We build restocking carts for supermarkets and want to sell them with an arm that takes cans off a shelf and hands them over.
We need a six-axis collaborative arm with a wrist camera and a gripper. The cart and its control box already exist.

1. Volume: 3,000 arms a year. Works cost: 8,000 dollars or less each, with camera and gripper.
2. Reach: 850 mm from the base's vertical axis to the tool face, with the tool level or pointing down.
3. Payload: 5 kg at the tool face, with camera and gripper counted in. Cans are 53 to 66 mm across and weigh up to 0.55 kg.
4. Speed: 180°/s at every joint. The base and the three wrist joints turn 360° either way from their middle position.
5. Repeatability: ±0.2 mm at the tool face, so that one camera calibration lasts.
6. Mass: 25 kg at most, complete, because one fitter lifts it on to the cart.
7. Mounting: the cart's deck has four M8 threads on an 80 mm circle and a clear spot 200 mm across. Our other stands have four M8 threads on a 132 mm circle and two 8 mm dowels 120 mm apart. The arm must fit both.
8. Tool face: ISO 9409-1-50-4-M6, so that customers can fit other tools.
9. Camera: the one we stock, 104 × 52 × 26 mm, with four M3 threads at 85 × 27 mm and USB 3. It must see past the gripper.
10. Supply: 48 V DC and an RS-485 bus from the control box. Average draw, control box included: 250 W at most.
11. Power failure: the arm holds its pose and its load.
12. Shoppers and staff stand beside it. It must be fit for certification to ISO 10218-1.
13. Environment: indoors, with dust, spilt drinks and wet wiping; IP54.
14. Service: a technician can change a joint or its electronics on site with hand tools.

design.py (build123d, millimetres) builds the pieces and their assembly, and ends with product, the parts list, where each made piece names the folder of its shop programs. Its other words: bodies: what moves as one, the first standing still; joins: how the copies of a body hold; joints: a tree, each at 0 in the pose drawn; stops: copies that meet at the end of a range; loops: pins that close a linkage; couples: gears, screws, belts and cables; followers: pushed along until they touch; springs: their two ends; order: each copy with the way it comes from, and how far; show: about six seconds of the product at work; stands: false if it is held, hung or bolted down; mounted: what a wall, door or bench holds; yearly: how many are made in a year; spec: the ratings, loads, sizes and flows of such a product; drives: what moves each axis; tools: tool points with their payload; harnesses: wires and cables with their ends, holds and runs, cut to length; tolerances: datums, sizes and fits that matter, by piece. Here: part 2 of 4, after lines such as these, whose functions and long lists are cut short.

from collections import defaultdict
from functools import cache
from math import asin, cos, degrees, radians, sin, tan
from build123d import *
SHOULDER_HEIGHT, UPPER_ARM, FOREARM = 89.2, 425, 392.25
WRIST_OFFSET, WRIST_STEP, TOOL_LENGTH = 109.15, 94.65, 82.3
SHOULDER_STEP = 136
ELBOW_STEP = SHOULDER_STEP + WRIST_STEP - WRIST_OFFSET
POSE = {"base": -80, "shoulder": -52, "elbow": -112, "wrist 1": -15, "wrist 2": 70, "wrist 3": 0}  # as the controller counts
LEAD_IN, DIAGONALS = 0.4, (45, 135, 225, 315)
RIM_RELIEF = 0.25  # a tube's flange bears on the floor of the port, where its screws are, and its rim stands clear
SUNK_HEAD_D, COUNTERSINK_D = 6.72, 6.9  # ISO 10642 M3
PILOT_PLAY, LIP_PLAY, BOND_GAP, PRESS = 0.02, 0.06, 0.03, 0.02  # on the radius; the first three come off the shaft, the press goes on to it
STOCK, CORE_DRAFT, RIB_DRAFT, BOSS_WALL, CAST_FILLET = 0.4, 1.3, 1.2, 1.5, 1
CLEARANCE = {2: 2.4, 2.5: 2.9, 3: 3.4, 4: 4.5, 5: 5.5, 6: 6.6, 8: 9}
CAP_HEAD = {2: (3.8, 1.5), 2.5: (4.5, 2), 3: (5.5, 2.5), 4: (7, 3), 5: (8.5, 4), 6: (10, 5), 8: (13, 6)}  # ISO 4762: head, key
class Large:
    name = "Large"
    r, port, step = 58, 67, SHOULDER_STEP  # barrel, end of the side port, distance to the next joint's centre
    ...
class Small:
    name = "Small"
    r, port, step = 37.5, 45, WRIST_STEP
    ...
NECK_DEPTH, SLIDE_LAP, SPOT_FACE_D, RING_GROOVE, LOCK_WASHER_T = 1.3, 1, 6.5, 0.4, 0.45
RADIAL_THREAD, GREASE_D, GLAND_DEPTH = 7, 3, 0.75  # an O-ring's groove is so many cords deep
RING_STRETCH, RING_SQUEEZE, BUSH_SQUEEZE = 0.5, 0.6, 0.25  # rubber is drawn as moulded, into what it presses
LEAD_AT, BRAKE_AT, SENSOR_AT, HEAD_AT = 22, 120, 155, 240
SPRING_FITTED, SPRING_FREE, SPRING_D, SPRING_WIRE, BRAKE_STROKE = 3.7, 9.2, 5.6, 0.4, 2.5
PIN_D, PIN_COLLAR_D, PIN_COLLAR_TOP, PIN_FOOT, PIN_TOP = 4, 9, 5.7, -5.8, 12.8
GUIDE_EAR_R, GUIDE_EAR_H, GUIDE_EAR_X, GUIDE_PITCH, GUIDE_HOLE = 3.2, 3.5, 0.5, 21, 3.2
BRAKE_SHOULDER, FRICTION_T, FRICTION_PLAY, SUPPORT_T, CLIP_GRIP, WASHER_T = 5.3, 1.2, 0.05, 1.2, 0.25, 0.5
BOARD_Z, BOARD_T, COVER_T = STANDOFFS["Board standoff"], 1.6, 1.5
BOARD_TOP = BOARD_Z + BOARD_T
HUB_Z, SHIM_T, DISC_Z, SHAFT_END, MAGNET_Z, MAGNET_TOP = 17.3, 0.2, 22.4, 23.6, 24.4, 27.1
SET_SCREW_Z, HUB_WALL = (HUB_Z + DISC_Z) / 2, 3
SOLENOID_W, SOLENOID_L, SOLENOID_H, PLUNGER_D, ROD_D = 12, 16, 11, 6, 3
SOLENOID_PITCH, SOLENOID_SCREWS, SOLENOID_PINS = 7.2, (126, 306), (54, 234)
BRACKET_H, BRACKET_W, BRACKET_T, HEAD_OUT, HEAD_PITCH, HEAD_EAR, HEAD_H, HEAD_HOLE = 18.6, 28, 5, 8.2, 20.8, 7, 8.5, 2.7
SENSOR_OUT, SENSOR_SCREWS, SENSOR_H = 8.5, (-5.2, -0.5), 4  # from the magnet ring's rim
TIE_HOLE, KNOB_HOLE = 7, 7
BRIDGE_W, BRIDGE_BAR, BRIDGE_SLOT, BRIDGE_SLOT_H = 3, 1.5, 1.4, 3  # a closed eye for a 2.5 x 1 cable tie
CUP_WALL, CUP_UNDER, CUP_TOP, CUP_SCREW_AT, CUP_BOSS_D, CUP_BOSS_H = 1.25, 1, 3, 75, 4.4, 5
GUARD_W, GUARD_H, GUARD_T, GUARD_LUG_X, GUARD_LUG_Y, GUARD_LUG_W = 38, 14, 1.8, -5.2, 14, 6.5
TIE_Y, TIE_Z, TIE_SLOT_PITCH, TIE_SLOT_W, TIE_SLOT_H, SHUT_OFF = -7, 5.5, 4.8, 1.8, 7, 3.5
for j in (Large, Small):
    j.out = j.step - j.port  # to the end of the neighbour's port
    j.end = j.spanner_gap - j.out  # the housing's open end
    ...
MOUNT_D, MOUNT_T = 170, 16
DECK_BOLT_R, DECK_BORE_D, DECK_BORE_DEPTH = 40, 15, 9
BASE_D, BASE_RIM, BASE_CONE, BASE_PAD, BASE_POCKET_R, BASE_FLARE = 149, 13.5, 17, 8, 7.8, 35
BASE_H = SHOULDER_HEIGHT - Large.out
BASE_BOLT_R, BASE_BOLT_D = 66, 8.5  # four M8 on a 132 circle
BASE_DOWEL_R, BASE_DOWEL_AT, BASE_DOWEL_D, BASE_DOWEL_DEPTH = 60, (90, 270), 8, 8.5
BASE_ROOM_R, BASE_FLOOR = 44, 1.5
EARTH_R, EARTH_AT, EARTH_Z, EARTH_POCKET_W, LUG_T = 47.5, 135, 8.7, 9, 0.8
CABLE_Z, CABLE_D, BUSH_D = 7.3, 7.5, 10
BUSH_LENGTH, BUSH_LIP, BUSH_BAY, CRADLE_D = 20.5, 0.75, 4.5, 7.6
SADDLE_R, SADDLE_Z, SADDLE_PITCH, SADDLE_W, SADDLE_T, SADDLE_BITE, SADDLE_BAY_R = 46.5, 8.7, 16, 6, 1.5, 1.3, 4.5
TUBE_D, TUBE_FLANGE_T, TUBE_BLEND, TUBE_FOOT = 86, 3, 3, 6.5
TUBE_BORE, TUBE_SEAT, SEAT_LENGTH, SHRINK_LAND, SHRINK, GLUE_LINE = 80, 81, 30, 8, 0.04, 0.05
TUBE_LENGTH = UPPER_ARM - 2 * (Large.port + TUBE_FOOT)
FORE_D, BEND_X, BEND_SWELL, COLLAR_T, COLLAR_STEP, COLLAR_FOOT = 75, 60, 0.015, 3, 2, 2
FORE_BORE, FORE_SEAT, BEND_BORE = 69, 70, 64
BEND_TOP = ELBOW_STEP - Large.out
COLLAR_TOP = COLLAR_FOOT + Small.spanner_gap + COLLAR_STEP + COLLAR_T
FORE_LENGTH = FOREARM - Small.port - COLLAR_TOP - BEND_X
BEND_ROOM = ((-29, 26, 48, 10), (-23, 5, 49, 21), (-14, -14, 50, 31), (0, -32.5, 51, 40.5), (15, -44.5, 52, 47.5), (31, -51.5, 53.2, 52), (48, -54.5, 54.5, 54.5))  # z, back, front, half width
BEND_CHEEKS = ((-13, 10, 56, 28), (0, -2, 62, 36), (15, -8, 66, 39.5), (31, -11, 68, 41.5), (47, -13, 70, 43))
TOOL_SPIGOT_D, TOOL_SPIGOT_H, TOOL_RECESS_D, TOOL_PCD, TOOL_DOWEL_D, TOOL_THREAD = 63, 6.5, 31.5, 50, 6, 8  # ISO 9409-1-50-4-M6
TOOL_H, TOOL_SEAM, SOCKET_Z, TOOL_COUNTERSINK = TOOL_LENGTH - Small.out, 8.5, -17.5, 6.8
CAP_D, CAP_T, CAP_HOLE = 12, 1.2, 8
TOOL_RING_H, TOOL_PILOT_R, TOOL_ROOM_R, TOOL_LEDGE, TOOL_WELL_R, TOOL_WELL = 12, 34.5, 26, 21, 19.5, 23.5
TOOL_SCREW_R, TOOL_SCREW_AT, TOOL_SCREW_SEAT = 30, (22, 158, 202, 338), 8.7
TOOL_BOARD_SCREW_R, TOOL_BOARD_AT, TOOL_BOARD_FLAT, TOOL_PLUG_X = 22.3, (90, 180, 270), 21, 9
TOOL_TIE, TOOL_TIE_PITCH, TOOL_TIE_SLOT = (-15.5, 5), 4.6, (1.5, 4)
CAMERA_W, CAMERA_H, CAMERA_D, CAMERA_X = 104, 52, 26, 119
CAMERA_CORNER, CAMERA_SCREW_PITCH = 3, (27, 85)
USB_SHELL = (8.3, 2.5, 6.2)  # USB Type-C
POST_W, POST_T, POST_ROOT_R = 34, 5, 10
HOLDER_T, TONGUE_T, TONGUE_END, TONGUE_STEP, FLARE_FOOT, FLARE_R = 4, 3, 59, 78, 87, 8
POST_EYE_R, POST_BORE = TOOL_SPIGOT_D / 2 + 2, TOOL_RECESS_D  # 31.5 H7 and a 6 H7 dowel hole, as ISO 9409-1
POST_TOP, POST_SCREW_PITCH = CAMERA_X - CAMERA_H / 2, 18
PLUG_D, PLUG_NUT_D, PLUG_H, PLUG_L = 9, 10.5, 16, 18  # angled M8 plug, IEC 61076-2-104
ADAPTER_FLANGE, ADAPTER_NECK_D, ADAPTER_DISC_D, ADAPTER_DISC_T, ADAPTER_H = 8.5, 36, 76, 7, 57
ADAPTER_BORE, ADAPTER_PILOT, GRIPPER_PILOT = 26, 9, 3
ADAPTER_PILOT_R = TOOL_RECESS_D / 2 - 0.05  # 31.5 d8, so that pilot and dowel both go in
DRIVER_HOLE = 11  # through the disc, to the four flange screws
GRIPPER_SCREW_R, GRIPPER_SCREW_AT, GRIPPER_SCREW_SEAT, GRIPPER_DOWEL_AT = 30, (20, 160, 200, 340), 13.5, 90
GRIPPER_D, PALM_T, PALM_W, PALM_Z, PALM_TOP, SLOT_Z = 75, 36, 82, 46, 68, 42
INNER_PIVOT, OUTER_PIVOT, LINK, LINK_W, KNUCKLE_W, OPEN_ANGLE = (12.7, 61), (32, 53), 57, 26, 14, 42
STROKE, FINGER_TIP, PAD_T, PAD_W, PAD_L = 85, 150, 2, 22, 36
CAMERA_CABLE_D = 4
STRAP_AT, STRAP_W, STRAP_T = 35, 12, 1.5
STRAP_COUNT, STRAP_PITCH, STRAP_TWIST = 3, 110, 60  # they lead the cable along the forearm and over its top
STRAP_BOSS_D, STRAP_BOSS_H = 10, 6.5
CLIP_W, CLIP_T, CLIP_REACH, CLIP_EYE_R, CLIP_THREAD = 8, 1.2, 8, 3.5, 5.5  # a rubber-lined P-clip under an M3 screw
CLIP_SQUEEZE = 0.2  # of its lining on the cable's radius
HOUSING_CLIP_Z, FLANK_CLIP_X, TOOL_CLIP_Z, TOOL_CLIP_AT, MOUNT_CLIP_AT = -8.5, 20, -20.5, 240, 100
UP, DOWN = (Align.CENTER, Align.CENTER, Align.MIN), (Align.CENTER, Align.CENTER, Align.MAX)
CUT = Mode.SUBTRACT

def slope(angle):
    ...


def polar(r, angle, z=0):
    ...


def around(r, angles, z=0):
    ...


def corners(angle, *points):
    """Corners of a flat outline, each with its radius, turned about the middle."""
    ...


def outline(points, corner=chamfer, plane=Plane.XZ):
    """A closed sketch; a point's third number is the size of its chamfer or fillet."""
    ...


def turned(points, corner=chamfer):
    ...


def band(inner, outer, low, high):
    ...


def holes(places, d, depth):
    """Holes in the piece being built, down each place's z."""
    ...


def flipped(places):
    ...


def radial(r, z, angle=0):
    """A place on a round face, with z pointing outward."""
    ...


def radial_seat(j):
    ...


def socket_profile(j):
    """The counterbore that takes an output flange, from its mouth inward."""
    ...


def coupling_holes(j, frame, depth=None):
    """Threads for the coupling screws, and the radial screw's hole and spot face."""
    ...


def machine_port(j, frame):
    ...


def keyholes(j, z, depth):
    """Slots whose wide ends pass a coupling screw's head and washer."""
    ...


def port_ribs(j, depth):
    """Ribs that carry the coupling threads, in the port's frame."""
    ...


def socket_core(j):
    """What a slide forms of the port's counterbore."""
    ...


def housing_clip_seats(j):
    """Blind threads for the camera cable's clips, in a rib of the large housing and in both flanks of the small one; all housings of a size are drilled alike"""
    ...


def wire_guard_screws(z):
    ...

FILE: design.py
def wire_guard_openings():
    """Its screw holes, and a slot on each side of the tie's bar; the end plate shuts the slots. The steel that forms them leans where it shuts off."""
    half, lean = GUARD_T / 2, TIE_SLOT_H * slope(SHUT_OFF)
    with BuildPart() as openings:
        with BuildSketch(Plane.YZ.offset(-half)):
            with Locations(*[(TIE_Y + side * TIE_SLOT_PITCH / 2, 0) for side in (1, -1)]):
                Trapezoid(TIE_SLOT_W + lean, TIE_SLOT_H, 90 - SHUT_OFF, align=(Align.CENTER, Align.MIN))
        extrude(amount=GUARD_T, both=True)
        extrude(outline([(lean, 0), (0, TIE_SLOT_H), (-GUARD_T, TIE_SLOT_H), (-GUARD_T - lean, 0)]), amount=GUARD_W, both=True, mode=Mode.INTERSECT)
        with Locations(*wire_guard_screws(0)):
            Cone(CLEARANCE[3] / 2, GUIDE_HOLE / 2, GUARD_T, align=UP)
    return openings.part


def make_wire_guard():
    """Shuts the gap between end plate and board, so that the wires' slack can't reach the brake wheel."""
    with BuildPart() as guard:
        with BuildSketch():
            RectangleRounded(GUARD_T, GUARD_W, 0.5, align=(Align.MAX, Align.CENTER))
        extrude(amount=GUARD_H, taper=1)
        with BuildSketch():
            with Locations(*wire_guard_screws(0)):
                Circle(GUARD_LUG_W / 2)
                Rectangle(-GUARD_LUG_X - GUARD_T / 2, GUARD_LUG_W, align=(Align.MIN, Align.CENTER))
        extrude(amount=GUARD_T, taper=1)
        add(wire_guard_openings(), mode=CUT)
    return guard.part


def make_brake_spring():
    return turned(band(SPRING_D / 2 - SPRING_WIRE, SPRING_D / 2, 0, SPRING_FITTED))


def make_circlip(j):
    """DIN 471, drawn at its free size: it springs shut on the bottom of its groove."""
    with BuildPart() as clip:
        with BuildSketch():
            with Locations((-0.4, 0)):
                Circle(j.clip_groove_r + j.clip_back - 0.4)
            with Locations(*[(j.clip_groove_r + 0.4 * j.clip_lug, side * (j.clip_lug / 2 + 0.5)) for side in (1, -1)]):
                Circle(j.clip_lug / 2)
                Circle(j.clip_lug / 4, mode=CUT)
            Circle(j.clip_groove_r - CLIP_GRIP, mode=CUT)
            Rectangle(2 * j.clip_groove_r, 1.4, align=(Align.MIN, Align.CENTER), mode=CUT)
        extrude(amount=j.clip_t)
    return clip.part


def make_solenoid():
    rod, bore = ROD_D / 2 + 0.1, PLUNGER_D / 2 + 0.05
    with BuildPart() as frame:
        with BuildSketch():
            RectangleRounded(SOLENOID_W, SOLENOID_L, 1)
        extrude(amount=SOLENOID_H)
        revolve(outline([(0, 0), (rod, 0), (rod, rod), (bore, bore), (bore, SOLENOID_H), (0, SOLENOID_H)]), Axis.Z, mode=CUT)
        holes(flipped(around(SOLENOID_PITCH, SOLENOID_SCREWS)), 2, 4.5)
        with Locations(*around(SOLENOID_PITCH, SOLENOID_PINS)):  # solder pins
            Cylinder(0.35, 3, align=DOWN)
    return frame.part


def make_plunger():
    """The head of its push rod rests on the brake pin, and stops the stroke under the frame."""
    rod, head, body, foot = ROD_D / 2, PIN_D / 2, PLUNGER_D / 2, PIN_TOP - BOARD_TOP
    return turned([(0, foot), (head, foot, LEAD_IN), (head, -BRAKE_STROKE), (rod, -BRAKE_STROKE), (rod, rod), (body, body), (body, SOLENOID_H, 0.3), (1.25, SOLENOID_H), (1.25, SOLENOID_H + 3, 0.4), (0, SOLENOID_H + 3)])


# ---------------------------------------------------------------- encoders, board and cover plate
def head_frame(j, z=0):
    return around(j.disc_r + HEAD_OUT, [HEAD_AT], z)[0]


def head_screws(j, z):
    return [head_frame(j, z) * Pos(0, side * HEAD_PITCH / 2, 0) for side in (1, -1)]


def sensor_screws(j, z):
    return [around(j.sensor_r + u, [SENSOR_AT], z)[0] for u in SENSOR_SCREWS]


def encoder_hub_profile(j):
    bore, outer = j.hub_seat_r, j.hub_seat_r + HUB_WALL
    return [(bore, HUB_Z, 0.2), (outer, HUB_Z, 0.3), (outer, DISC_Z), (bore + 1.5 - BOND_GAP, DISC_Z), (bore + 1.5 - BOND_GAP, SHAFT_END, 0.3), (bore, SHAFT_END, 0.2)]


def make_encoder_hub(j):
    with BuildPart() as hub:
        revolve(outline(encoder_hub_profile(j)), Axis.Z)
        holes([radial(j.hub_seat_r + HUB_WALL, SET_SCREW_Z, SENSOR_AT)], 2.5, HUB_WALL + 1)
    return hub.part


def make_encoder_bracket():
    with BuildPart() as bracket:
        Box(BRACKET_T, BRACKET_W, BRACKET_H, align=UP)
        holes([Pos(0, side * HEAD_PITCH / 2, BRACKET_H) for side in (1, -1)], HEAD_HOLE, BRACKET_H)
    return bracket.part


def make_read_head():
    with BuildPart() as head:
        with BuildSketch():
            RectangleRounded(6, HEAD_PITCH + 6, 2)
        extrude(amount=HEAD_EAR)
        extrude(outline([(3, -7.5), (3, 7.5), (-7, 7.5), (-12, 4.5), (-12, -4.5), (-7, -7.5)], plane=Plane.XY), amount=HEAD_H)
        with Locations((-HEAD_OUT - 4.2, 0, DISC_Z - BRACKET_H + 0.15)):  # the fork that the disc runs in
            Box(10, 20, 1.8, mode=CUT)
        holes([Pos(0, side * HEAD_PITCH / 2, HEAD_EAR) for side in (1, -1)], HEAD_HOLE, HEAD_EAR)
    return head.part


def make_magnet_ring(j):
    """Bonded at the foot of the tube's cone. Smaller than the encoder hub's bore, so that disc, board and brake lift off over it."""
    return make_washer(j.tube_end_r, j.magnet_r, MAGNET_TOP - MAGNET_Z)


def make_magnet_sensor():
    with BuildPart() as sensor:
        with Locations((-3, 0, 0)):
            Box(10, 8, SENSOR_H, align=DOWN)
        holes([Pos(u, 0, 0) for u in SENSOR_SCREWS], 2, SENSOR_H)
    return sensor.part


def cover_plate_outline(j):
    """A disc over the encoder, with a lobe over the brake and an ear for each post; cut back for the plugs and the encoders' leads."""
    tip, root, core, half = j.post_r + 4, j.pin_r + 1, j.disc_r + 3.5, 4
    front, *_, back, other = j.posts
    lobe = [corner for a in j.lobe for corner in corners(a, (tip + 0.4, 0, 20))]
    flank = corners(180, (core + 2, 0, 12)) if back > 180 else []
    return [*corners(front, (root, -half, 3), (tip, -half, 3.5)), *corners(front + 8, (tip + 0.4, 0, 5)), *lobe, *corners(SENSOR_AT - 13, (tip, 0, 3), (core, 0, 2)), *flank,
            *corners(back, (core, -half, 2), (tip, -half, 3.5), (tip, half, 3.5), (core, half + 2, 3)), *corners((back + other) / 2 + 5, (core + 2, 0, 12)),
            *corners(other, (core, -half, 2), (tip, -half, 3.5), (tip, half, 3.5), (root, half, 3))]


def cup_screw(j, z):
    return around(j.cup_r + 4.2, [CUP_SCREW_AT], z)


def cover_plate_holes(j):
    return [(2 * j.cup_r, [Pos(0, 0, COVER_T)]), (TIE_HOLE, around(j.cup_r + 6.5, [HEAD_AT - 15], COVER_T)), (KNOB_HOLE, around(j.pin_r, [BRAKE_AT], COVER_T)),
            (3.2, around(j.post_r, j.posts, COVER_T)), (2.2, sensor_screws(j, COVER_T) + cup_screw(j, COVER_T))]


def make_cover_plate(j):
    with BuildPart() as plate:
        extrude(outline(cover_plate_outline(j), fillet, Plane.XY), amount=COVER_T, dir=(0, 0, 1))
        for d, places in cover_plate_holes(j):
            holes(places, d, COVER_T)
    return plate.part


def solenoid_frame(j, z=0):
    return around(j.pin_r, [BRAKE_AT], z)[0]


def drive_board_sketch(j):
    with BuildSketch() as sketch:
        Circle(j.plate_r)
        split(bisect_by=Plane.YZ.offset(j.flat_x), keep=Keep.BOTTOM)
        Circle(j.cam_seat_r + 1.5, mode=CUT)
        with Locations(head_frame(j)):
            RectangleRounded(BRACKET_T + 1.2, BRACKET_W + 1.2, 1, mode=CUT)
        with Locations(solenoid_frame(j)):
            Circle(PIN_D / 2 + 0.5, mode=CUT)
    return sketch.sketch


def make_drive_board(j):
    with BuildPart() as board:
        extrude(drive_board_sketch(j), amount=BOARD_T, dir=(0, 0, 1))
        holes(around(j.post_r, j.posts, BOARD_T), 3.2, BOARD_T)
        holes([solenoid_frame(j, BOARD_T) * p for p in around(SOLENOID_PITCH, SOLENOID_SCREWS)], 2.2, BOARD_T)
        holes([solenoid_frame(j, BOARD_T) * p for p in around(SOLENOID_PITCH, SOLENOID_PINS)], 0.9, BOARD_T)
    return board.part


def tube_guide_profile(j, bore):
    floor = COVER_T + 0.4
    return [(bore, -CUP_UNDER, LEAD_IN), (j.cup_r, -CUP_UNDER, LEAD_IN), (j.cup_r, COVER_T), (j.cup_r + 0.8, COVER_T), (j.cup_r + 0.8, CUP_TOP, 0.5), (j.wire_way_r, CUP_TOP), (j.wire_way_r, floor, 0.5), (bore, floor)]


def make_tube_guide(j, stock=0):
    """The bearing of the wire tube's far end, which keeps the magnet ring true to its sensor; the wires' tie goes through its closed bridge."""
    length = 2 * BRIDGE_BAR + BRIDGE_SLOT
    middle = -j.wire_way_r - 0.1 - length / 2
    with BuildPart() as guide:
        with BuildSketch(Plane.XY.offset(COVER_T)):
            with Locations((middle, 0)):
                RectangleRounded(length, BRIDGE_W, 0.5)
        extrude(amount=CUP_TOP - COVER_T + BRIDGE_SLOT_H + BRIDGE_BAR, taper=1)
        Cylinder(j.cup_r, CUP_TOP - 0.5, align=UP, mode=CUT)
        with Locations((middle, 0, CUP_TOP)):
            Box(BRIDGE_SLOT, 2 * BRIDGE_W, BRIDGE_SLOT_H, align=UP, mode=CUT)
        revolve(outline(tube_guide_profile(j, j.tube_end_r - stock), fillet), Axis.Z)
        with BuildSketch(Plane(cup_screw(j, COVER_T)[0])):
            Rectangle(4.2, CUP_BOSS_D - 1, align=(Align.MAX, Align.CENTER))
        extrude(amount=CUP_TOP - COVER_T)
        with Locations(*cup_screw(j, COVER_T)):
            Cone(CUP_BOSS_D / 2, CUP_BOSS_D / 2 - CUP_BOSS_H * slope(1), CUP_BOSS_H, align=UP)
        holes(cup_screw(j, COVER_T + CUP_BOSS_H), 1.6, CUP_BOSS_H)
    return guide.part


# ---------------------------------------------------------------- base
def mounting_plate_profile():
    return [(0, 0), (MOUNT_D / 2, 0, 1), (MOUNT_D / 2, MOUNT_T, 1), (0, MOUNT_T)]


MOUNT_CLIP_SEAT = radial(MOUNT_D / 2, MOUNT_T / 2, MOUNT_CLIP_AT)


def make_mounting_plate():
    with BuildPart() as plate:
        revolve(outline(mounting_plate_profile()), Axis.Z)
        holes(around(BASE_BOLT_R, DIAGONALS, MOUNT_T), 8, MOUNT_T)
        holes(around(BASE_DOWEL_R, BASE_DOWEL_AT, MOUNT_T), BASE_DOWEL_D - PRESS, MOUNT_T)
        holes(around(DECK_BOLT_R, DIAGONALS, MOUNT_T), CLEARANCE[8], MOUNT_T)
        holes(around(DECK_BOLT_R, DIAGONALS, MOUNT_T), DECK_BORE_D, DECK_BORE_DEPTH)
        holes([MOUNT_CLIP_SEAT], 3, CLIP_THREAD)
    return plate.part


def base_plate_profile():
    socket = [(r, BASE_H + z, *rest) for r, z, *rest in socket_profile(Large)]
    return [(0, 0), (BASE_D / 2, 0, 0.5), (BASE_D / 2, BASE_RIM, 0.8), (Large.r + 1, BASE_CONE), (Large.r, BASE_CONE + 1), (Large.r, BASE_H, 0.3), *socket,
            (BASE_ROOM_R, BASE_H - Large.lip, 0.5), (BASE_ROOM_R, BASE_FLOOR), (0, BASE_FLOOR)]


EARTH_SEAT = around(EARTH_R, [EARTH_AT], EARTH_Z)[0]
BASE_CLIP_SEAT = radial(BASE_D / 2, BASE_RIM / 2, MOUNT_CLIP_AT)  # for the camera cable's last clip, on stands without the mounting plate
CABLE_ENTRY, SADDLE_SEAT, BUSH_END = radial(BASE_D / 2, CABLE_Z, 180), Pos(-SADDLE_R, 0, SADDLE_Z), BUSH_LENGTH - BASE_D / 2


def saddle_screws(z):
    return [Pos(0, side * SADDLE_PITCH / 2, z) for side in (1, -1)]


def make_base_plate():
    with BuildPart() as plate:
        revolve(outline(base_plate_profile()), Axis.Z)
        coupling_holes(Large, Pos(0, 0, BASE_H))
        apex, reach = -BASE_POCKET_R / sin(radians(BASE_FLARE)), 30
        pocket = [(apex, 0, BASE_POCKET_R), (apex + reach, -reach * slope(BASE_FLARE)), (apex + reach, reach * slope(BASE_FLARE))]
        for place in around(BASE_BOLT_R, DIAGONALS, BASE_PAD):
            extrude(outline(pocket, fillet, Plane(place)), amount=BASE_H, mode=CUT)
        holes(around(BASE_BOLT_R, DIAGONALS, BASE_PAD), BASE_BOLT_D, BASE_PAD)
        holes(flipped(around(BASE_DOWEL_R, BASE_DOWEL_AT)), BASE_DOWEL_D + 0.03, BASE_DOWEL_DEPTH)
        holes([CABLE_ENTRY], BUSH_D, BUSH_LENGTH + 1)
        holes([CABLE_ENTRY], CRADLE_D, BASE_D / 2 - BASE_ROOM_R + 1)
        with BuildSketch(Plane.XY.offset(SADDLE_Z)):  # the saddle's bay lays the cable's cradle open
            with Locations((BUSH_END, 0)):
                RectangleRounded(SADDLE_PITCH + SADDLE_BAY_R, SADDLE_PITCH + 2 * SADDLE_BAY_R, SADDLE_BAY_R, align=(Align.MIN, Align.CENTER))
        extrude(amount=BASE_H, mode=CUT)
        with BuildSketch(Plane.XY.offset(BASE_FLOOR)):  # room for the bush's inner lip
            with Locations((BUSH_END + BUSH_BAY / 2, 0)):
                SlotCenterToCenter(BUSH_D + 2 * BUSH_LIP, BUSH_BAY, rotation=90)
        extrude(amount=BASE_H, mode=CUT)
        holes([SADDLE_SEAT * p for p in saddle_screws(0)], 3, 6)
        with BuildSketch(Plane(EARTH_SEAT)):  # a bay for the lug of the cable's screen, left bare of anodising
            with Locations((-EARTH_POCKET_W / 2, 0)):
                SlotCenterToCenter(EARTH_POCKET_W, EARTH_POCKET_W)
        extrude(amount=BASE_H, mode=CUT)
        holes([EARTH_SEAT], 3, 6)
        holes([BASE_CLIP_SEAT], 3, CLIP_THREAD)
    return plate.part


def make_cable_bush():
    """Squeezed by its hole, it seals the jacket; its inner lip springs out behind the wall."""
    outer, lip, tip = BUSH_D / 2 + BUSH_SQUEEZE, BUSH_D / 2 + BUSH_LIP, -BUSH_LENGTH - 3
    return turned([(CABLE_D / 2, tip), (BUSH_D / 2 - 0.4, tip), (lip, -BUSH_LENGTH - 0.6), (lip, -BUSH_LENGTH), (outer, -BUSH_LENGTH), (outer, 0), (6.5, 0), (6.5, 2.5, 1.2), (CABLE_D / 2, 2.5)], fillet)


def make_cable_saddle():
    """Screwed down on to its seat, it presses a waist into the jacket and takes all pull and twist off the cores."""
    bow = Pos(0, 0, CABLE_Z - SADDLE_BITE - SADDLE_Z) * Rot(0, 90, 0)
    with BuildPart() as saddle:
        with BuildSketch():
            SlotCenterToCenter(SADDLE_PITCH, SADDLE_W, rotation=90)
        extrude(amount=SADDLE_T)
        with Locations(bow):
            Cylinder(CABLE_D / 2 + SADDLE_T, SADDLE_W)
            Cylinder(CABLE_D / 2, SADDLE_W, mode=CUT)
        split(bisect_by=Plane.XY, keep=Keep.TOP)
        holes(saddle_screws(SADDLE_T), CLEARANCE[3], SADDLE_T)
    return saddle.part


# ---------------------------------------------------------------- upper arm and forearm
def tube_profile(d, bore, seat, length):
    """A tube with a bored seat in each end."""
    deep = SEAT_LENGTH + 1
    return [(seat / 2, 0, 0.5), (d / 2, 0, 0.3), (d / 2, length, 0.3), (seat / 2, length, 0.5), (seat / 2, length - deep), (bore / 2, length - deep), (bore / 2, deep), (seat / 2, deep)]


def make_upper_tube():
    return turned(tube_profile(TUBE_D, TUBE_BORE, TUBE_SEAT, TUBE_LENGTH))


def make_forearm_tube():
    return turned(tube_profile(FORE_D, FORE_BORE, FORE_SEAT, FORE_LENGTH))


def spigot_profile(d, z):
    """From the shoulder at z outward: a land that the tube is shrunk on, and a longer one for the bond."""
    land, bond = d / 2 + SHRINK, d / 2 - GLUE_LINE
    return [(land, z), (land, z + SHRINK_LAND), (bond, z + SHRINK_LAND + 1), (bond, z + SEAT_LENGTH, 1)]


def tube_flange_profile():
    lip, top, bore = Large.lip_r - LIP_PLAY, TUBE_FOOT + SEAT_LENGTH, TUBE_SEAT / 2 - 4
    return [(bore + 6, -Large.lip), (lip, -Large.lip, LEAD_IN), (lip, RIM_RELIEF), (Large.r, RIM_RELIEF, 0.3), (Large.r, TUBE_FLANGE_T, 0.6), (TUBE_D / 2, TUBE_FLANGE_T, TUBE_BLEND, fillet),
            (TUBE_D / 2, TUBE_FOOT), *spigot_profile(TUBE_SEAT, TUBE_FOOT), (bore, top, 1), (bore, 0)]


def make_tube_flange():
    with BuildPart() as flange:
        revolve(outline(tube_flange_profile()), Axis.Z)
        holes(around(Large.coupling_r, Large.coupling, TUBE_FLANGE_T), CLEARANCE[Large.screw], TUBE_FLANGE_T + Large.lip)
        holes([radial(Large.lip_r, -Large.lip / 2)], 3, RADIAL_THREAD)
    return flange.part


BEND_PORT, BEND_END = Pos(0, 0, BEND_TOP), Pos(BEND_X, 0, 0) * Rot(0, 90, 0)

@cache
def bend_skin():
    """A quarter turn that narrows from the elbow joint to the forearm tube, with stock on both ends."""
    top, end, r, arcs = BEND_TOP + STOCK, BEND_X + STOCK, FORE_D / 2 + 0.5, []
    for a in range(0, 91, 10):
        c, s, _ = polar(1, a)
        swell = 1 + BEND_SWELL * (2 * c * s) ** 2
        inner = Vector(end - (end - Large.r) * c, 0, top - (top - r) * s)
        outer = Vector(end - (end + Large.r) * c * swell, 0, top - (top + r) * s * swell)
        arcs.append(Wire([Edge.make_three_point_arc(inner, (inner + outer) / 2 + (0, (inner - outer).length / 2, 0), outer)]))
    flank = Shell.make_loft(arcs).face()
    ends = [Face(Wire([arc.edge(), arc.edge().mirror(Plane.XZ)])) for arc in (arcs[0], arcs[-1])]
    with BuildPart() as skin:
        add(Solid(Shell([flank, flank.mirror(Plane.XZ), *ends])))
        with Locations(BEND_END):
            Cylinder(FORE_SEAT / 2 + STOCK, SEAT_LENGTH + STOCK, align=UP)
    return skin.part


@cache
def bend_tube_core():
    floor, mouth = -25, SEAT_LENGTH + 1
    return BEND_END * turned([(0, floor), (BEND_BORE / 2 - (mouth - floor) * slope(RIB_DRAFT), floor, 3), (BEND_BORE / 2, mouth), (0, mouth)], fillet)


@cache
def bend_port_core():
    with BuildPart() as core:
        for room in (BEND_ROOM, BEND_CHEEKS):
            for z, back, front, half in room:
                with BuildSketch(Plane.XY.offset(z)):
                    with Locations(((back + front) / 2, 0)):
                        Ellipse((front - back) / 2, half)
            loft()
        with Locations(BEND_PORT):
            Cone(Large.port_bore_r + 0.1 - 90 * slope(RIB_DRAFT), Large.port_bore_r + 0.1, 90, align=DOWN, mode=Mode.INTERSECT)
        add([BEND_PORT * rib for rib in port_ribs(Large, BEND_TOP + 30)], mode=CUT)
        add(BEND_PORT * socket_core(Large))
    return core.part


@cache
def make_elbow_bend():
    with BuildPart() as bend:
        add(bend_skin())
        add(bend_port_core(), mode=CUT)
        add(bend_tube_core(), mode=CUT)
        machine_port(Large, BEND_PORT)
        outside = FORE_D / 2 + 2
        add(BEND_END * turned([(outside, 0), *spigot_profile(FORE_SEAT, 0), (0, SEAT_LENGTH), (0, SEAT_LENGTH + 2), (outside, SEAT_LENGTH + 2)]), mode=CUT)
    return bend.part


def forearm_flange_profile():
    lip, top = Small.lip_r - LIP_PLAY, COLLAR_TOP + SEAT_LENGTH
    return [(21, -Small.lip, 1), (lip, -Small.lip, LEAD_IN), (lip, RIM_RELIEF), (FORE_D / 2, RIM_RELIEF, 0.3), (FORE_D / 2, COLLAR_TOP, 0.3),
            *spigot_profile(FORE_SEAT, COLLAR_TOP), (BEND_BORE / 2, top, 0.5), (BEND_BORE / 2, COLLAR_TOP + 1, 2), (21, COLLAR_TOP + 1, 1)]


def collar_grooves():
    """The neck for the rubber ring, and under it the groove for screw heads and spanner."""
    return (band(Small.r - NECK_DEPTH, FORE_D / 2, COLLAR_FOOT, COLLAR_TOP - COLLAR_T), band(Small.coupling_r - 4.5, FORE_D / 2, COLLAR_FOOT, COLLAR_FOOT + Small.spanner_gap))


def make_forearm_flange():
    with BuildPart() as flange:
        revolve(outline(forearm_flange_profile()), Axis.Z)
        for groove in collar_grooves():
            revolve(outline(groove), Axis.Z, mode=CUT)
        keyholes(Small, COLLAR_FOOT, COLLAR_FOOT + Small.lip)
        holes([radial(Small.lip_r, -Small.lip / 2)], 3, RADIAL_THREAD)
    return flange.part


# ---------------------------------------------------------------- tool flange
def tool_ring_profile():
    pilot = TOOL_PILOT_R - PILOT_PLAY
    return [(TOOL_ROOM_R, -TOOL_RING_H, 0.3), (pilot, -TOOL_RING_H, LEAD_IN), (pilot, -TOOL_SEAM), (Small.r, -TOOL_SEAM, 0.2), (Small.r, 0, 0.3), *socket_profile(Small), (TOOL_ROOM_R, -Small.lip, 0.3)]


def make_tool_ring():
    with BuildPart() as ring:
        revolve(outline(tool_ring_profile()), Axis.Z)
        coupling_holes(Small, Location(), TOOL_RING_H - Small.lip)
        holes(around(TOOL_SCREW_R, TOOL_SCREW_AT, -Small.lip), CLEARANCE[3], TOOL_RING_H)
        holes(around(TOOL_SCREW_R, TOOL_SCREW_AT, -Small.lip), 6, TOOL_SCREW_SEAT - Small.lip)
    return ring.part


def tool_flange_profile():
    step = TOOL_SPIGOT_H - TOOL_H
    return [(0, step), (TOOL_RECESS_D / 2, step), (TOOL_RECESS_D / 2, -TOOL_H, 0.5), (TOOL_SPIGOT_D / 2, -TOOL_H, 0.8), (TOOL_SPIGOT_D / 2, step), (Small.r, step, 1), (Small.r, -TOOL_SEAM - 0.1, 0.2),
            (TOOL_PILOT_R, -TOOL_SEAM - 0.1, LEAD_IN), (TOOL_PILOT_R, -TOOL_RING_H), (TOOL_ROOM_R, -TOOL_RING_H, 0.3), (TOOL_ROOM_R, -TOOL_LEDGE), (TOOL_WELL_R, -TOOL_LEDGE), (TOOL_WELL_R, -TOOL_WELL), (0, -TOOL_WELL)]


SOCKET_SEAT, TOOL_CLIP_SEAT = radial(Small.r - 0.4, SOCKET_Z), radial(Small.r, TOOL_CLIP_Z, TOOL_CLIP_AT)


def make_tool_flange():
    with BuildPart() as flange:
        revolve(outline(tool_flange_profile()), Axis.Z)
        holes(flipped(around(TOOL_PCD / 2, DIAGONALS, -TOOL_H)), 6, TOOL_THREAD)
        holes(flipped(around(TOOL_PCD / 2, [0], -TOOL_H)), TOOL_DOWEL_D, TOOL_SPIGOT_H)
        with Locations(*around(TOOL_PCD / 2, (0, *DIAGONALS), -TOOL_H)):
            Cone(TOOL_COUNTERSINK / 2, TOOL_COUNTERSINK / 2 - 1, 1, align=UP, mode=CUT)
        holes([Pos(0, 0, -TOOL_WELL)], CAP_HOLE, TOOL_H - TOOL_WELL)
        holes(around(TOOL_SCREW_R, TOOL_SCREW_AT, -TOOL_RING_H), 3, 6)
        holes(around(TOOL_BOARD_SCREW_R, TOOL_BOARD_AT, -TOOL_LEDGE), 2.5, 5.5)
        holes([SOCKET_SEAT], 8, Small.r - TOOL_ROOM_R)  # M8 x 1
        holes(flipped([SOCKET_SEAT]), 10, 2)
        holes([TOOL_CLIP_SEAT], 3, CLIP_THREAD)
    return flange.part


def make_blanking_plug():
    """Its hollow stem is squeezed by the hole in the middle of the tool recess."""
    stem, dimple, length = CAP_HOLE / 2 + BUSH_SQUEEZE, CAP_HOLE / 2 - 1, TOOL_H - TOOL_SPIGOT_H - TOOL_WELL
    return turned([(0, -length), (stem, -length, 0.5), (stem, 0), (CAP_D / 2, 0), (CAP_D / 2, CAP_T, 0.8), (dimple, CAP_T, 0.5), (dimple, 1 - length), (0, 1 - length)], fillet)


def tool_board_sketch():
    with BuildSketch() as sketch:
        Circle(TOOL_ROOM_R - 0.4)
        split(bisect_by=Plane.YZ.offset(TOOL_BOARD_FLAT), keep=Keep.BOTTOM)
        with Locations(TOOL_TIE), GridLocations(TOOL_TIE_PITCH, 0, 2, 1):  # the arm's wires are tied to the bridge between these
            RectangleRounded(*TOOL_TIE_SLOT, 0.6, mode=CUT)
    return sketch.sketch


def make_tool_board():
    with BuildPart() as board:
        extrude(tool_board_sketch(), amount=BOARD_T, dir=(0, 0, 1))
        holes(around(TOOL_BOARD_SCREW_R, TOOL_BOARD_AT, BOARD_T), 2.7, BOARD_T)
    return board.part


def socket_pins(z):
    return [Pos(0, 0, z), *around(2, [k * 360 / 7 for k in range(7)], z)]


def make_tool_socket():
    with BuildPart() as socket:
        revolve(outline([(0, -8), (4, -8, 0.5), (4, 0), (4.8, 0), (4.8, 2, 0.3), (4, 2), (4, 9, 0.4), (3.1, 9), (3.1, 3), (0, 3)]), Axis.Z)
        with Locations(*socket_pins(3)):
            Cylinder(0.3, 5, align=UP)
    return socket.part


def make_socket_insert():
    with BuildPart() as insert:
        revolve(outline(band(0, 3.1 + PRESS, 3, 4.5)), Axis.Z)
        holes(socket_pins(4.5), 0.6, 1.5)
    return insert.part


# ---------------------------------------------------------------- camera and gripper
def post_screws(z):
    return [Pos((TONGUE_END + TONGUE_STEP) / 2, side * POST_SCREW_PITCH / 2, z) for side in (1, -1)]


def camera_screws(z):
    high, wide = CAMERA_SCREW_PITCH
    return [Pos(CAMERA_X + up * high / 2, side * wide / 2, z) for up in (1, -1) for side in (up, -up)]


def camera_bracket_sketch():
    with BuildSketch() as blank:
        Circle(POST_EYE_R)
        Rectangle(POST_TOP, POST_W, align=(Align.MIN, Align.CENTER))
        fillet(blank.vertices().filter_by_position(Axis.X, 0, POST_EYE_R), POST_ROOT_R)
    return blank.sketch


def make_camera_bracket():
    """The post's lower half: an eye under the adapter, and a blade whose end the camera stands on."""
    with BuildPart() as bracket:
        extrude(camera_bracket_sketch(), amount=POST_T, dir=(0, 0, 1))
        holes([Pos(0, 0, POST_T)], POST_BORE, POST_T)
        holes(around(TOOL_PCD / 2, [0], POST_T), TOOL_DOWEL_D, POST_T)
        holes(around(TOOL_PCD / 2, DIAGONALS, POST_T), CLEARANCE[6], POST_T)
        holes(post_screws(POST_T), 3, POST_T)
    return bracket.part


def camera_holder_sketch():
    half = [(TONGUE_END, POST_W / 2, 1), (FLARE_FOOT, POST_W / 2, FLARE_R), (POST_TOP, CAMERA_W / 2, CAMERA_CORNER), (POST_TOP + CAMERA_H, CAMERA_W / 2, CAMERA_CORNER)]
    return outline([*[(x, -y, r) for x, y, r in half], *half[::-1]], fillet, Plane.XY)


def make_camera_holder():
    """The post's upper half: a stepped tongue that laps the bracket and flares into a plate on the camera's back."""
    with BuildPart() as holder:
        extrude(camera_holder_sketch(), amount=HOLDER_T, dir=(0, 0, -1))
        with Locations((TONGUE_STEP, 0, -TONGUE_T)):
            Box(TONGUE_STEP, CAMERA_W, HOLDER_T, align=(Align.MAX, Align.CENTER, Align.MAX), mode=CUT)
        holes(post_screws(0) + camera_screws(0), CLEARANCE[3], HOLDER_T)
        with Locations(*post_screws(-TONGUE_T), *camera_screws(-HOLDER_T)):
            Cone(COUNTERSINK_D / 2, COUNTERSINK_D / 2 - 2, 2, align=UP, mode=CUT)
    return holder.part


CAMERA_PORT = Pos(CAMERA_X - 3, CAMERA_W / 2, CAMERA_D / 2) * Rot(-90, 0, 0)


def make_camera():
    with BuildPart() as camera:
        with BuildSketch():
            with Locations((CAMERA_X, 0)):
                RectangleRounded(CAMERA_H, CAMERA_W, CAMERA_CORNER)
        extrude(amount=CAMERA_D)
        chamfer(camera.faces().filter_by(Axis.Z).edges(), 0.8)
        with BuildSketch(Plane.XY.offset(CAMERA_D)):  # window
            with Locations((CAMERA_X, 0)):
                SlotOverall(CAMERA_W - 12, 26, rotation=90)
        extrude(amount=-2, mode=CUT)
        holes(flipped(camera_screws(0)), 3, 6)
        with Locations(CAMERA_PORT):
            Box(*USB_SHELL, align=DOWN, mode=CUT)
    return camera.part


def make_camera_window():
    with BuildPart() as window:  # two imagers, projector and colour lens
        with BuildSketch(Plane.XY.offset(CAMERA_D)):
            with Locations((CAMERA_X, 0)):
                SlotOverall(CAMERA_W - 12, 26, rotation=90)
        extrude(amount=-2)
        for y, d in ((-32, 12), (-12, 8), (14, 12), (32, 10)):
            holes([Pos(CAMERA_X, y, CAMERA_D)], d, 1.2)
    return window.part


def make_camera_plug():
    with BuildPart() as plug:
        Box(*USB_SHELL, align=DOWN)
        with BuildSketch():
            RectangleRounded(46, 20, 3)
        extrude(amount=2.5)
        for z, width, thick in ((2.5, 22, 10), (16, 18, 9), (24, 9, 8), (34, 7, 7)):
            with BuildSketch(Plane.XY.offset(z)):
                RectangleRounded(width, thick, 3)
        loft(ruled=True)
    return plug.part


def gripper_adapter_profile():
    bore, pilot, disc = ADAPTER_BORE / 2, TOOL_RECESS_D / 2 - PILOT_PLAY, ADAPTER_H - ADAPTER_DISC_T
    return [(bore, -ADAPTER_PILOT, 0.5), (ADAPTER_PILOT_R, -ADAPTER_PILOT, 0.8), (ADAPTER_PILOT_R, 0), (TOOL_SPIGOT_D / 2, 0, 0.5), (TOOL_SPIGOT_D / 2, disc), (ADAPTER_DISC_D / 2, disc, 0.5), (ADAPTER_DISC_D / 2, ADAPTER_H, 0.5),
            (pilot, ADAPTER_H), (pilot, ADAPTER_H + GRIPPER_PILOT, 0.5), (bore, ADAPTER_H + GRIPPER_PILOT, 0.5)]


def adapter_neck():
    return band(ADAPTER_NECK_D / 2, TOOL_SPIGOT_D / 2, ADAPTER_FLANGE, ADAPTER_H - ADAPTER_DISC_T)


def make_gripper_adapter():
    with BuildPart() as adapter:
        revolve(outline(gripper_adapter_profile()), Axis.Z)
        revolve(outline(adapter_neck()), Axis.Z, mode=CUT)
        holes(around(TOOL_PCD / 2, DIAGONALS, ADAPTER_FLANGE), CLEARANCE[6], ADAPTER_FLANGE)
        holes(around(TOOL_PCD / 2, [0], ADAPTER_FLANGE), TOOL_DOWEL_D - PRESS, ADAPTER_FLANGE)
        holes(around(TOOL_PCD / 2, DIAGONALS, ADAPTER_H), DRIVER_HOLE, ADAPTER_DISC_T)
        holes(around(GRIPPER_SCREW_R, GRIPPER_SCREW_AT, ADAPTER_H), 5, ADAPTER_DISC_T)
        holes(around(TOOL_PCD / 2, [GRIPPER_DOWEL_AT], ADAPTER_H), TOOL_DOWEL_D, ADAPTER_DISC_T)
    return adapter.part


def make_gripper_body():
    with BuildPart() as body:
        Cylinder(GRIPPER_D / 2, 14, align=UP)
        for z, thick, wide, corner in ((14, GRIPPER_D - 1, GRIPPER_D - 1, 36.5), (24, 66, 76, 30), (36, 45, 80, 16), (PALM_Z, PALM_T, PALM_W, 6)):
            with BuildSketch(Plane.XY.offset(z)):
                RectangleRounded(thick, wide, corner)
        loft()
        extrude(body.faces().sort_by(Axis.Z)[-1], amount=PALM_TOP - PALM_Z)
        fillet(body.faces().sort_by(Axis.Z)[-1].edges(), 3)
        with Locations((0, 0, SLOT_Z)):
            Box(LINK_W + 0.4, 2 * PALM_W, PALM_TOP, align=UP, mode=CUT)
        with Locations(*[Pos(0, side * y, z) * Rot(0, 90, 0) for y, z in (INNER_PIVOT, OUTER_PIVOT) for side in (1, -1)]):
            Cylinder(2.45, PALM_T + 1)
        holes(flipped([Location()]), TOOL_RECESS_D, GRIPPER_PILOT + 1)
        chamfer(body.faces().sort_by(Axis.Z)[0].inner_wires()[0].edges(), 0.5)
        seats = around(GRIPPER_SCREW_R, GRIPPER_SCREW_AT, GRIPPER_SCREW_SEAT)
        holes(seats, CLEARANCE[5], GRIPPER_SCREW_SEAT)
        holes(flipped(seats), 9.5, PALM_TOP)
        with Locations(*around(TOOL_PCD / 2, [GRIPPER_DOWEL_AT])):
            Cylinder(TOOL_DOWEL_D / 2 - PILOT_PLAY, ADAPTER_DISC_T - 0.5, align=DOWN)
        with Locations(GRIPPER_PORT):
            Cylinder(4, 10, align=DOWN)
    return body.part


GRIPPER_PORT = radial(GRIPPER_D / 2 + 8, 7, 270)
PLUG_EXIT = radial(PLUG_L, PLUG_H, 90)


def make_gripper_plug():
    """Moulded on to the gripper's lead; its nose takes the tool socket's pins."""
    with BuildPart() as plug:
        revolve(outline([(0, 4.5), (3, 4.5, 0.3), (3, 9), (3.8, 9), (3.8, 10), (3, 10), (3, 11.2), (PLUG_D / 2, 11.2), (PLUG_D / 2, PLUG_H + PLUG_D / 2 + 1, 1.2, fillet), (0, PLUG_H + PLUG_D / 2 + 1)]), Axis.Z)
        with Locations(PLUG_EXIT):
            Cone(PLUG_D / 2 - 0.5, PLUG_D / 2 - 1.2, PLUG_L, align=DOWN)
        holes(flipped(socket_pins(4.5)), 0.6, 4)
    return plug.part


def make_gripper_plug_nut():
    return turned([(4, 3), (PLUG_NUT_D / 2, 3, 0.5), (PLUG_NUT_D / 2, 11, 0.5), (3.1, 11), (3.1, 10), (4, 10)])


def make_gripper_link(hub_r):
    """A forked link along z from its pivot; the drive link's hub is its gear sector."""
    with BuildPart() as link:
        with BuildSketch(Plane.YZ):
            Circle(hub_r)
            with Locations((0, LINK / 2)):
                SlotCenterToCenter(LINK, 10, rotation=90)
            with Locations((0, 0), (0, LINK)):
                Circle(2.5, mode=CUT)
        extrude(amount=LINK_W / 2, both=True)
        with Locations((0, 0, 20)):
            Box(KNUCKLE_W + 0.4, 12, LINK, align=UP, mode=CUT)
    return link.part


KNUCKLE = (INNER_PIVOT[0] + LINK * sin(radians(OPEN_ANGLE)), INNER_PIVOT[1] + LINK * cos(radians(OPEN_ANGLE)))
PAD_SEAT = STROKE / 2 + PAD_T - KNUCKLE[0]


def make_finger():
    outer, tip = (OUTER_PIVOT[0] - INNER_PIVOT[0], OUTER_PIVOT[1] - INNER_PIVOT[1]), FINGER_TIP - KNUCKLE[1]
    with BuildPart() as finger:
        with BuildSketch(Plane.YZ):
            SlotCenterPoint((outer[0] / 2, outer[1] / 2), outer, 11)
            Polygon((-4, 2), (outer[0] + 2, outer[1] + 3), (5, 12), (-4, 12), align=None)
        extrude(amount=KNUCKLE_W / 2, both=True)
        extrude(outline([(PAD_SEAT, 8), (5, 8), (5, 14), (PAD_SEAT + 5, tip, 2), (PAD_SEAT, tip)], fillet, Plane.YZ), amount=PAD_W / 2 + 1, both=True)
        with Locations(Rot(0, 90, 0), Pos(0, *outer) * Rot(0, 90, 0)):
            Cylinder(2.45, LINK_W)
    return finger.part


def make_finger_pad():
    with BuildPart() as pad:
        with BuildSketch():
            RectangleRounded(PAD_W, PAD_L, 3)
        extrude(amount=PAD_T)
    return pad.part


STRAP_SEAT = radial(FORE_D / 2 + STRAP_BOSS_H, 0)
CLIP_EYE = Pos(CLIP_REACH, 0, CLIP_EYE_R) * Rot(90, 0, 0)


def make_cable_strap():
    with BuildPart() as strap:
        Cylinder(FORE_D / 2 + STRAP_T, STRAP_W)
        with Locations(STRAP_SEAT):
            Cylinder(STRAP_BOSS_D / 2, STRAP_BOSS_H + STRAP_T, align=DOWN)
        Cylinder(FORE_D / 2, STRAP_W, mode=CUT)
        holes([STRAP_SEAT], 3, CLIP_THREAD)
    return strap.part


def make_cable_clip():
    """The screw draws its two ends together, and so closes the lined eye on the cable."""
    with BuildPart() as clip:
        with BuildSketch():
            Circle(CLIP_W / 2)
            Rectangle(CLIP_REACH, CLIP_W, align=(Align.MIN, Align.CENTER))
        extrude(amount=CLIP_T)
        with Locations(CLIP_EYE):
            Cylinder(CLIP_EYE_R, CLIP_W)
            Cylinder(CAMERA_CABLE_D / 2 - CLIP_SQUEEZE, CLIP_W, mode=CUT)
        holes([Pos(0, 0, CLIP_T)], CLEARANCE[3], CLIP_T)
    return clip.part


# ---------------------------------------------------------------- fasteners
def shank(d, length):
    return [(0, -length), (d / 2, -length, 0.12 * d), (d / 2, 0)]


def make_cap_screw(d, length):
    head, key = CAP_HEAD[d]
    with BuildPart() as screw:
        revolve(outline([*shank(d, length), (head / 2, 0), (head / 2, d, 0.1 * d), (0, d)]), Axis.Z)
        with BuildSketch(Plane.XY.offset(d)):
            RegularPolygon(key / 2, 6, major_radius=False)
        extrude(amount=-0.55 * d, mode=CUT)
    return screw.part


def make_six_lobe_screw(d, length):
    head, high = CAP_HEAD[d][0], 0.8 * d
    with BuildPart() as screw:
        revolve(outline([*shank(d, length), (head / 2, 0), (head / 2, high, 0.15 * d), (0, high)]), Axis.Z)
        with BuildSketch(Plane.XY.offset(high)):
            Circle(0.48 * d)
            with PolarLocations(0.52 * d, 6):
                Circle(0.17 * d, mode=CUT)
        extrude(amount=-0.4 * d, mode=CUT)
    return screw.part


def make_countersunk_screw(length):
    with BuildPart() as screw:
        revolve(outline([*shank(3, length)[:2], (1.5, 1.5 - SUNK_HEAD_D / 2), (SUNK_HEAD_D / 2, 0), (0, 0)]), Axis.Z)
        with BuildSketch():
            RegularPolygon(1, 6, major_radius=False)
        extrude(amount=-1.1, mode=CUT)
    return screw.part


def make_coupling_screw(j, longer=0):
    with BuildPart() as screw:
        revolve(outline([*shank(j.screw, j.coupling_length + longer - WASHER_T), (j.screw, 0), (j.screw, WASHER_T), (0, WASHER_T)]), Axis.Z)
        with BuildSketch(Plane.XY.offset(WASHER_T)):
            RegularPolygon(CAP_HEAD[j.screw][0] / 2, 6, major_radius=False, rotation=30)
        extrude(amount={3: 2, 4: 2.8}[j.screw])
    return screw.part


def make_set_screw():
    with BuildPart() as screw:
        revolve(outline([*shank(2.5, 3), (0, 0)]), Axis.Z)
        with BuildSketch():
            RegularPolygon(0.65, 6, major_radius=False)
        extrude(amount=-1.2, mode=CUT)
    return screw.part


def make_standoff(length):
    with BuildPart() as standoff:
        with BuildSketch():
            RegularPolygon(2.5, 6, major_radius=False, rotation=30)
        extrude(amount=length)
        revolve(outline([*shank(3, 6), (0, 0)]), Axis.Z)
        holes([Pos(0, 0, length)], 3, min(length - 0.8, 7))
    return standoff.part


def make_dowel(d, length):
    return turned([(0, 0), (d / 2, 0, d / 10), (d / 2, length, d / 10), (0, length)])


def make_washer(inner_r, outer_r, thick):
    return turned(band(inner_r, outer_r, 0, thick))


# ---------------------------------------------------------------- the arm in its pose
BASE = Pos(0, 0, MOUNT_T) * Rot(0, 0, -POSE["base"])
JOINT_1 = BASE * Pos(0, 0, SHOULDER_HEIGHT) * Rot(0, 0, POSE["base"])
JOINT_2 = JOINT_1 * Pos(SHOULDER_STEP, 0, 0) * Rot(0, 90, 0) * Rot(0, 0, 270 + POSE["shoulder"])
JOINT_3 = JOINT_2 * Pos(UPPER_ARM, 0, 0) * Rot(0, 0, 180)
BEND = JOINT_3 * Pos(0, 0, -ELBOW_STEP) * Rot(0, 0, 180 + POSE["elbow"])
JOINT_4 = BEND * Pos(FOREARM, 0, 0) * Rot(0, 180, 0)
JOINT_5 = JOINT_4 * Pos(0, 0, -WRIST_STEP) * Rot(0, 0, 90 - POSE["wrist 1"]) * Rot(0, -90, 0)
JOINT_6 = JOINT_5 * Pos(0, 0, -WRIST_STEP) * Rot(0, 0, 180 - POSE["wrist 2"]) * Rot(0, -90, 0)
TOOL = JOINT_6 * Pos(0, 0, -TOOL_LENGTH) * Rot(0, 180, 0) * Rot(0, 0, POSE["wrist 3"])
TOOL_PORT = TOOL * Pos(0, 0, -TOOL_H) * Rot(180, 0, 0)
ADAPTER = TOOL * Pos(0, 0, POST_T)
GRIPPER = ADAPTER * Pos(0, 0, ADAPTER_H)
STRAPS = [BEND * BEND_END * Pos(0, 0, STRAP_AT + k * STRAP_PITCH) * Rot(0, 0, k * STRAP_TWIST) for k in range(STRAP_COUNT)]

# The camera cable's clips, from the camera to the cart: the body of each, its seat, and how it is turned about its screw
CLIPS = {name: (body, seat * Rot(0, 0, turn)) for name, body, seat, turn in (
    ("tool clip", "tool", TOOL_PORT * TOOL_CLIP_SEAT, 30),
    ("wrist 2 clip", "wrist 2", JOINT_6 * housing_clip_seats(Small)[0], 0),
    ("wrist 1 clip", "wrist 1", JOINT_5 * housing_clip_seats(Small)[1], 0),
    ("front clip", "forearm", STRAPS[2] * STRAP_SEAT, 0),
    ("middle clip", "forearm", STRAPS[1] * STRAP_SEAT, 90),
    ("elbow clip", "forearm", STRAPS[0] * STRAP_SEAT, 0),
    ("shoulder clip", "shoulder", JOINT_1 * housing_clip_seats(Large)[0], 0),
    ("base clip", "base", BASE * Pos(0, 0, -MOUNT_T) * MOUNT_CLIP_SEAT, 140))}

places, bodies = defaultdict(list), defaultdict(list)
joins, joints, couples, followers, loops, stops, springs, drives, order = ([] for _ in range(9))


def at(frame, *point):
    return [round(v, 4) for v in (frame * Pos(*(point or (0, 0, 0)))).position]


def way(frame, *vector):
    return [round(v, 7) for v in (frame * Pos(*(vector or (0, 0, 1)))).position - frame.position]


def fit(piece, body, *where):
    """Places copies of a piece on a body, and gives their names."""
    names = [f"{piece}-{len(places[piece]) + k + 1}" for k in range(len(where))]
    places[piece] += where
    bodies[body] += names
    return names


def body_of(copy):
    return next(body for body, names in bodies.items() if copy in names)


def step(names, direction, travel=60):
    return {"put": names, "from": direction, "travel": travel}


def aside(name, first, *steps):
    order.append({"group": name, "steps": [{"put": first}, *steps]})
    return ["@" + name]


def hinge(name, on, moves, frame, **more):
    joints.append({"name": name, "type": "hinge", "on": on, "moves": moves, "at": at(frame), "axis": way(frame), **more})


def coupling_screws(j, body, port):
    """They are set in their threads before the keyholes go over them; the forearm's thicker flange takes longer ones."""
    piece, z = ("Forearm screw", COLLAR_FOOT) if port is PORT_4 else (f"{j.name} coupling screw", 0)
    return step(fit(piece, body, *[port * p for p in around(j.coupling_r, j.coupling, z)]), way(port), 25)


def radial_screw(j, body, port):
    return [step(fit(piece, body, port * radial_seat(j) * Pos(0, 0, z)), way(port, 1, 0, 0), 12) for piece, z in (("Radial washer", 0), ("Radial screw", LOCK_WASHER_T))]


def from_the_side(piece, body, frame, spots, lift):
    """Screws that are brought in sideways over their holes."""
    return [{"put": fit(piece, body, frame * spot), "path": [way(frame * spot, 0, 0, lift), way(frame * spot, 30, 0, 0)]} for spot in spots]


def bayonet(group, j, body, port, flange_moves):
    """Heads through the keyholes, a short twist, and the radial screw that clocks the coupling."""
    sign = 1 if flange_moves else -1
    return [{**step(group, way(port, 0, 0, sign), 40), "turn": {"at": at(port), "axis": way(port), "angle": -sign * j.twist}}, *radial_screw(j, body, port)]
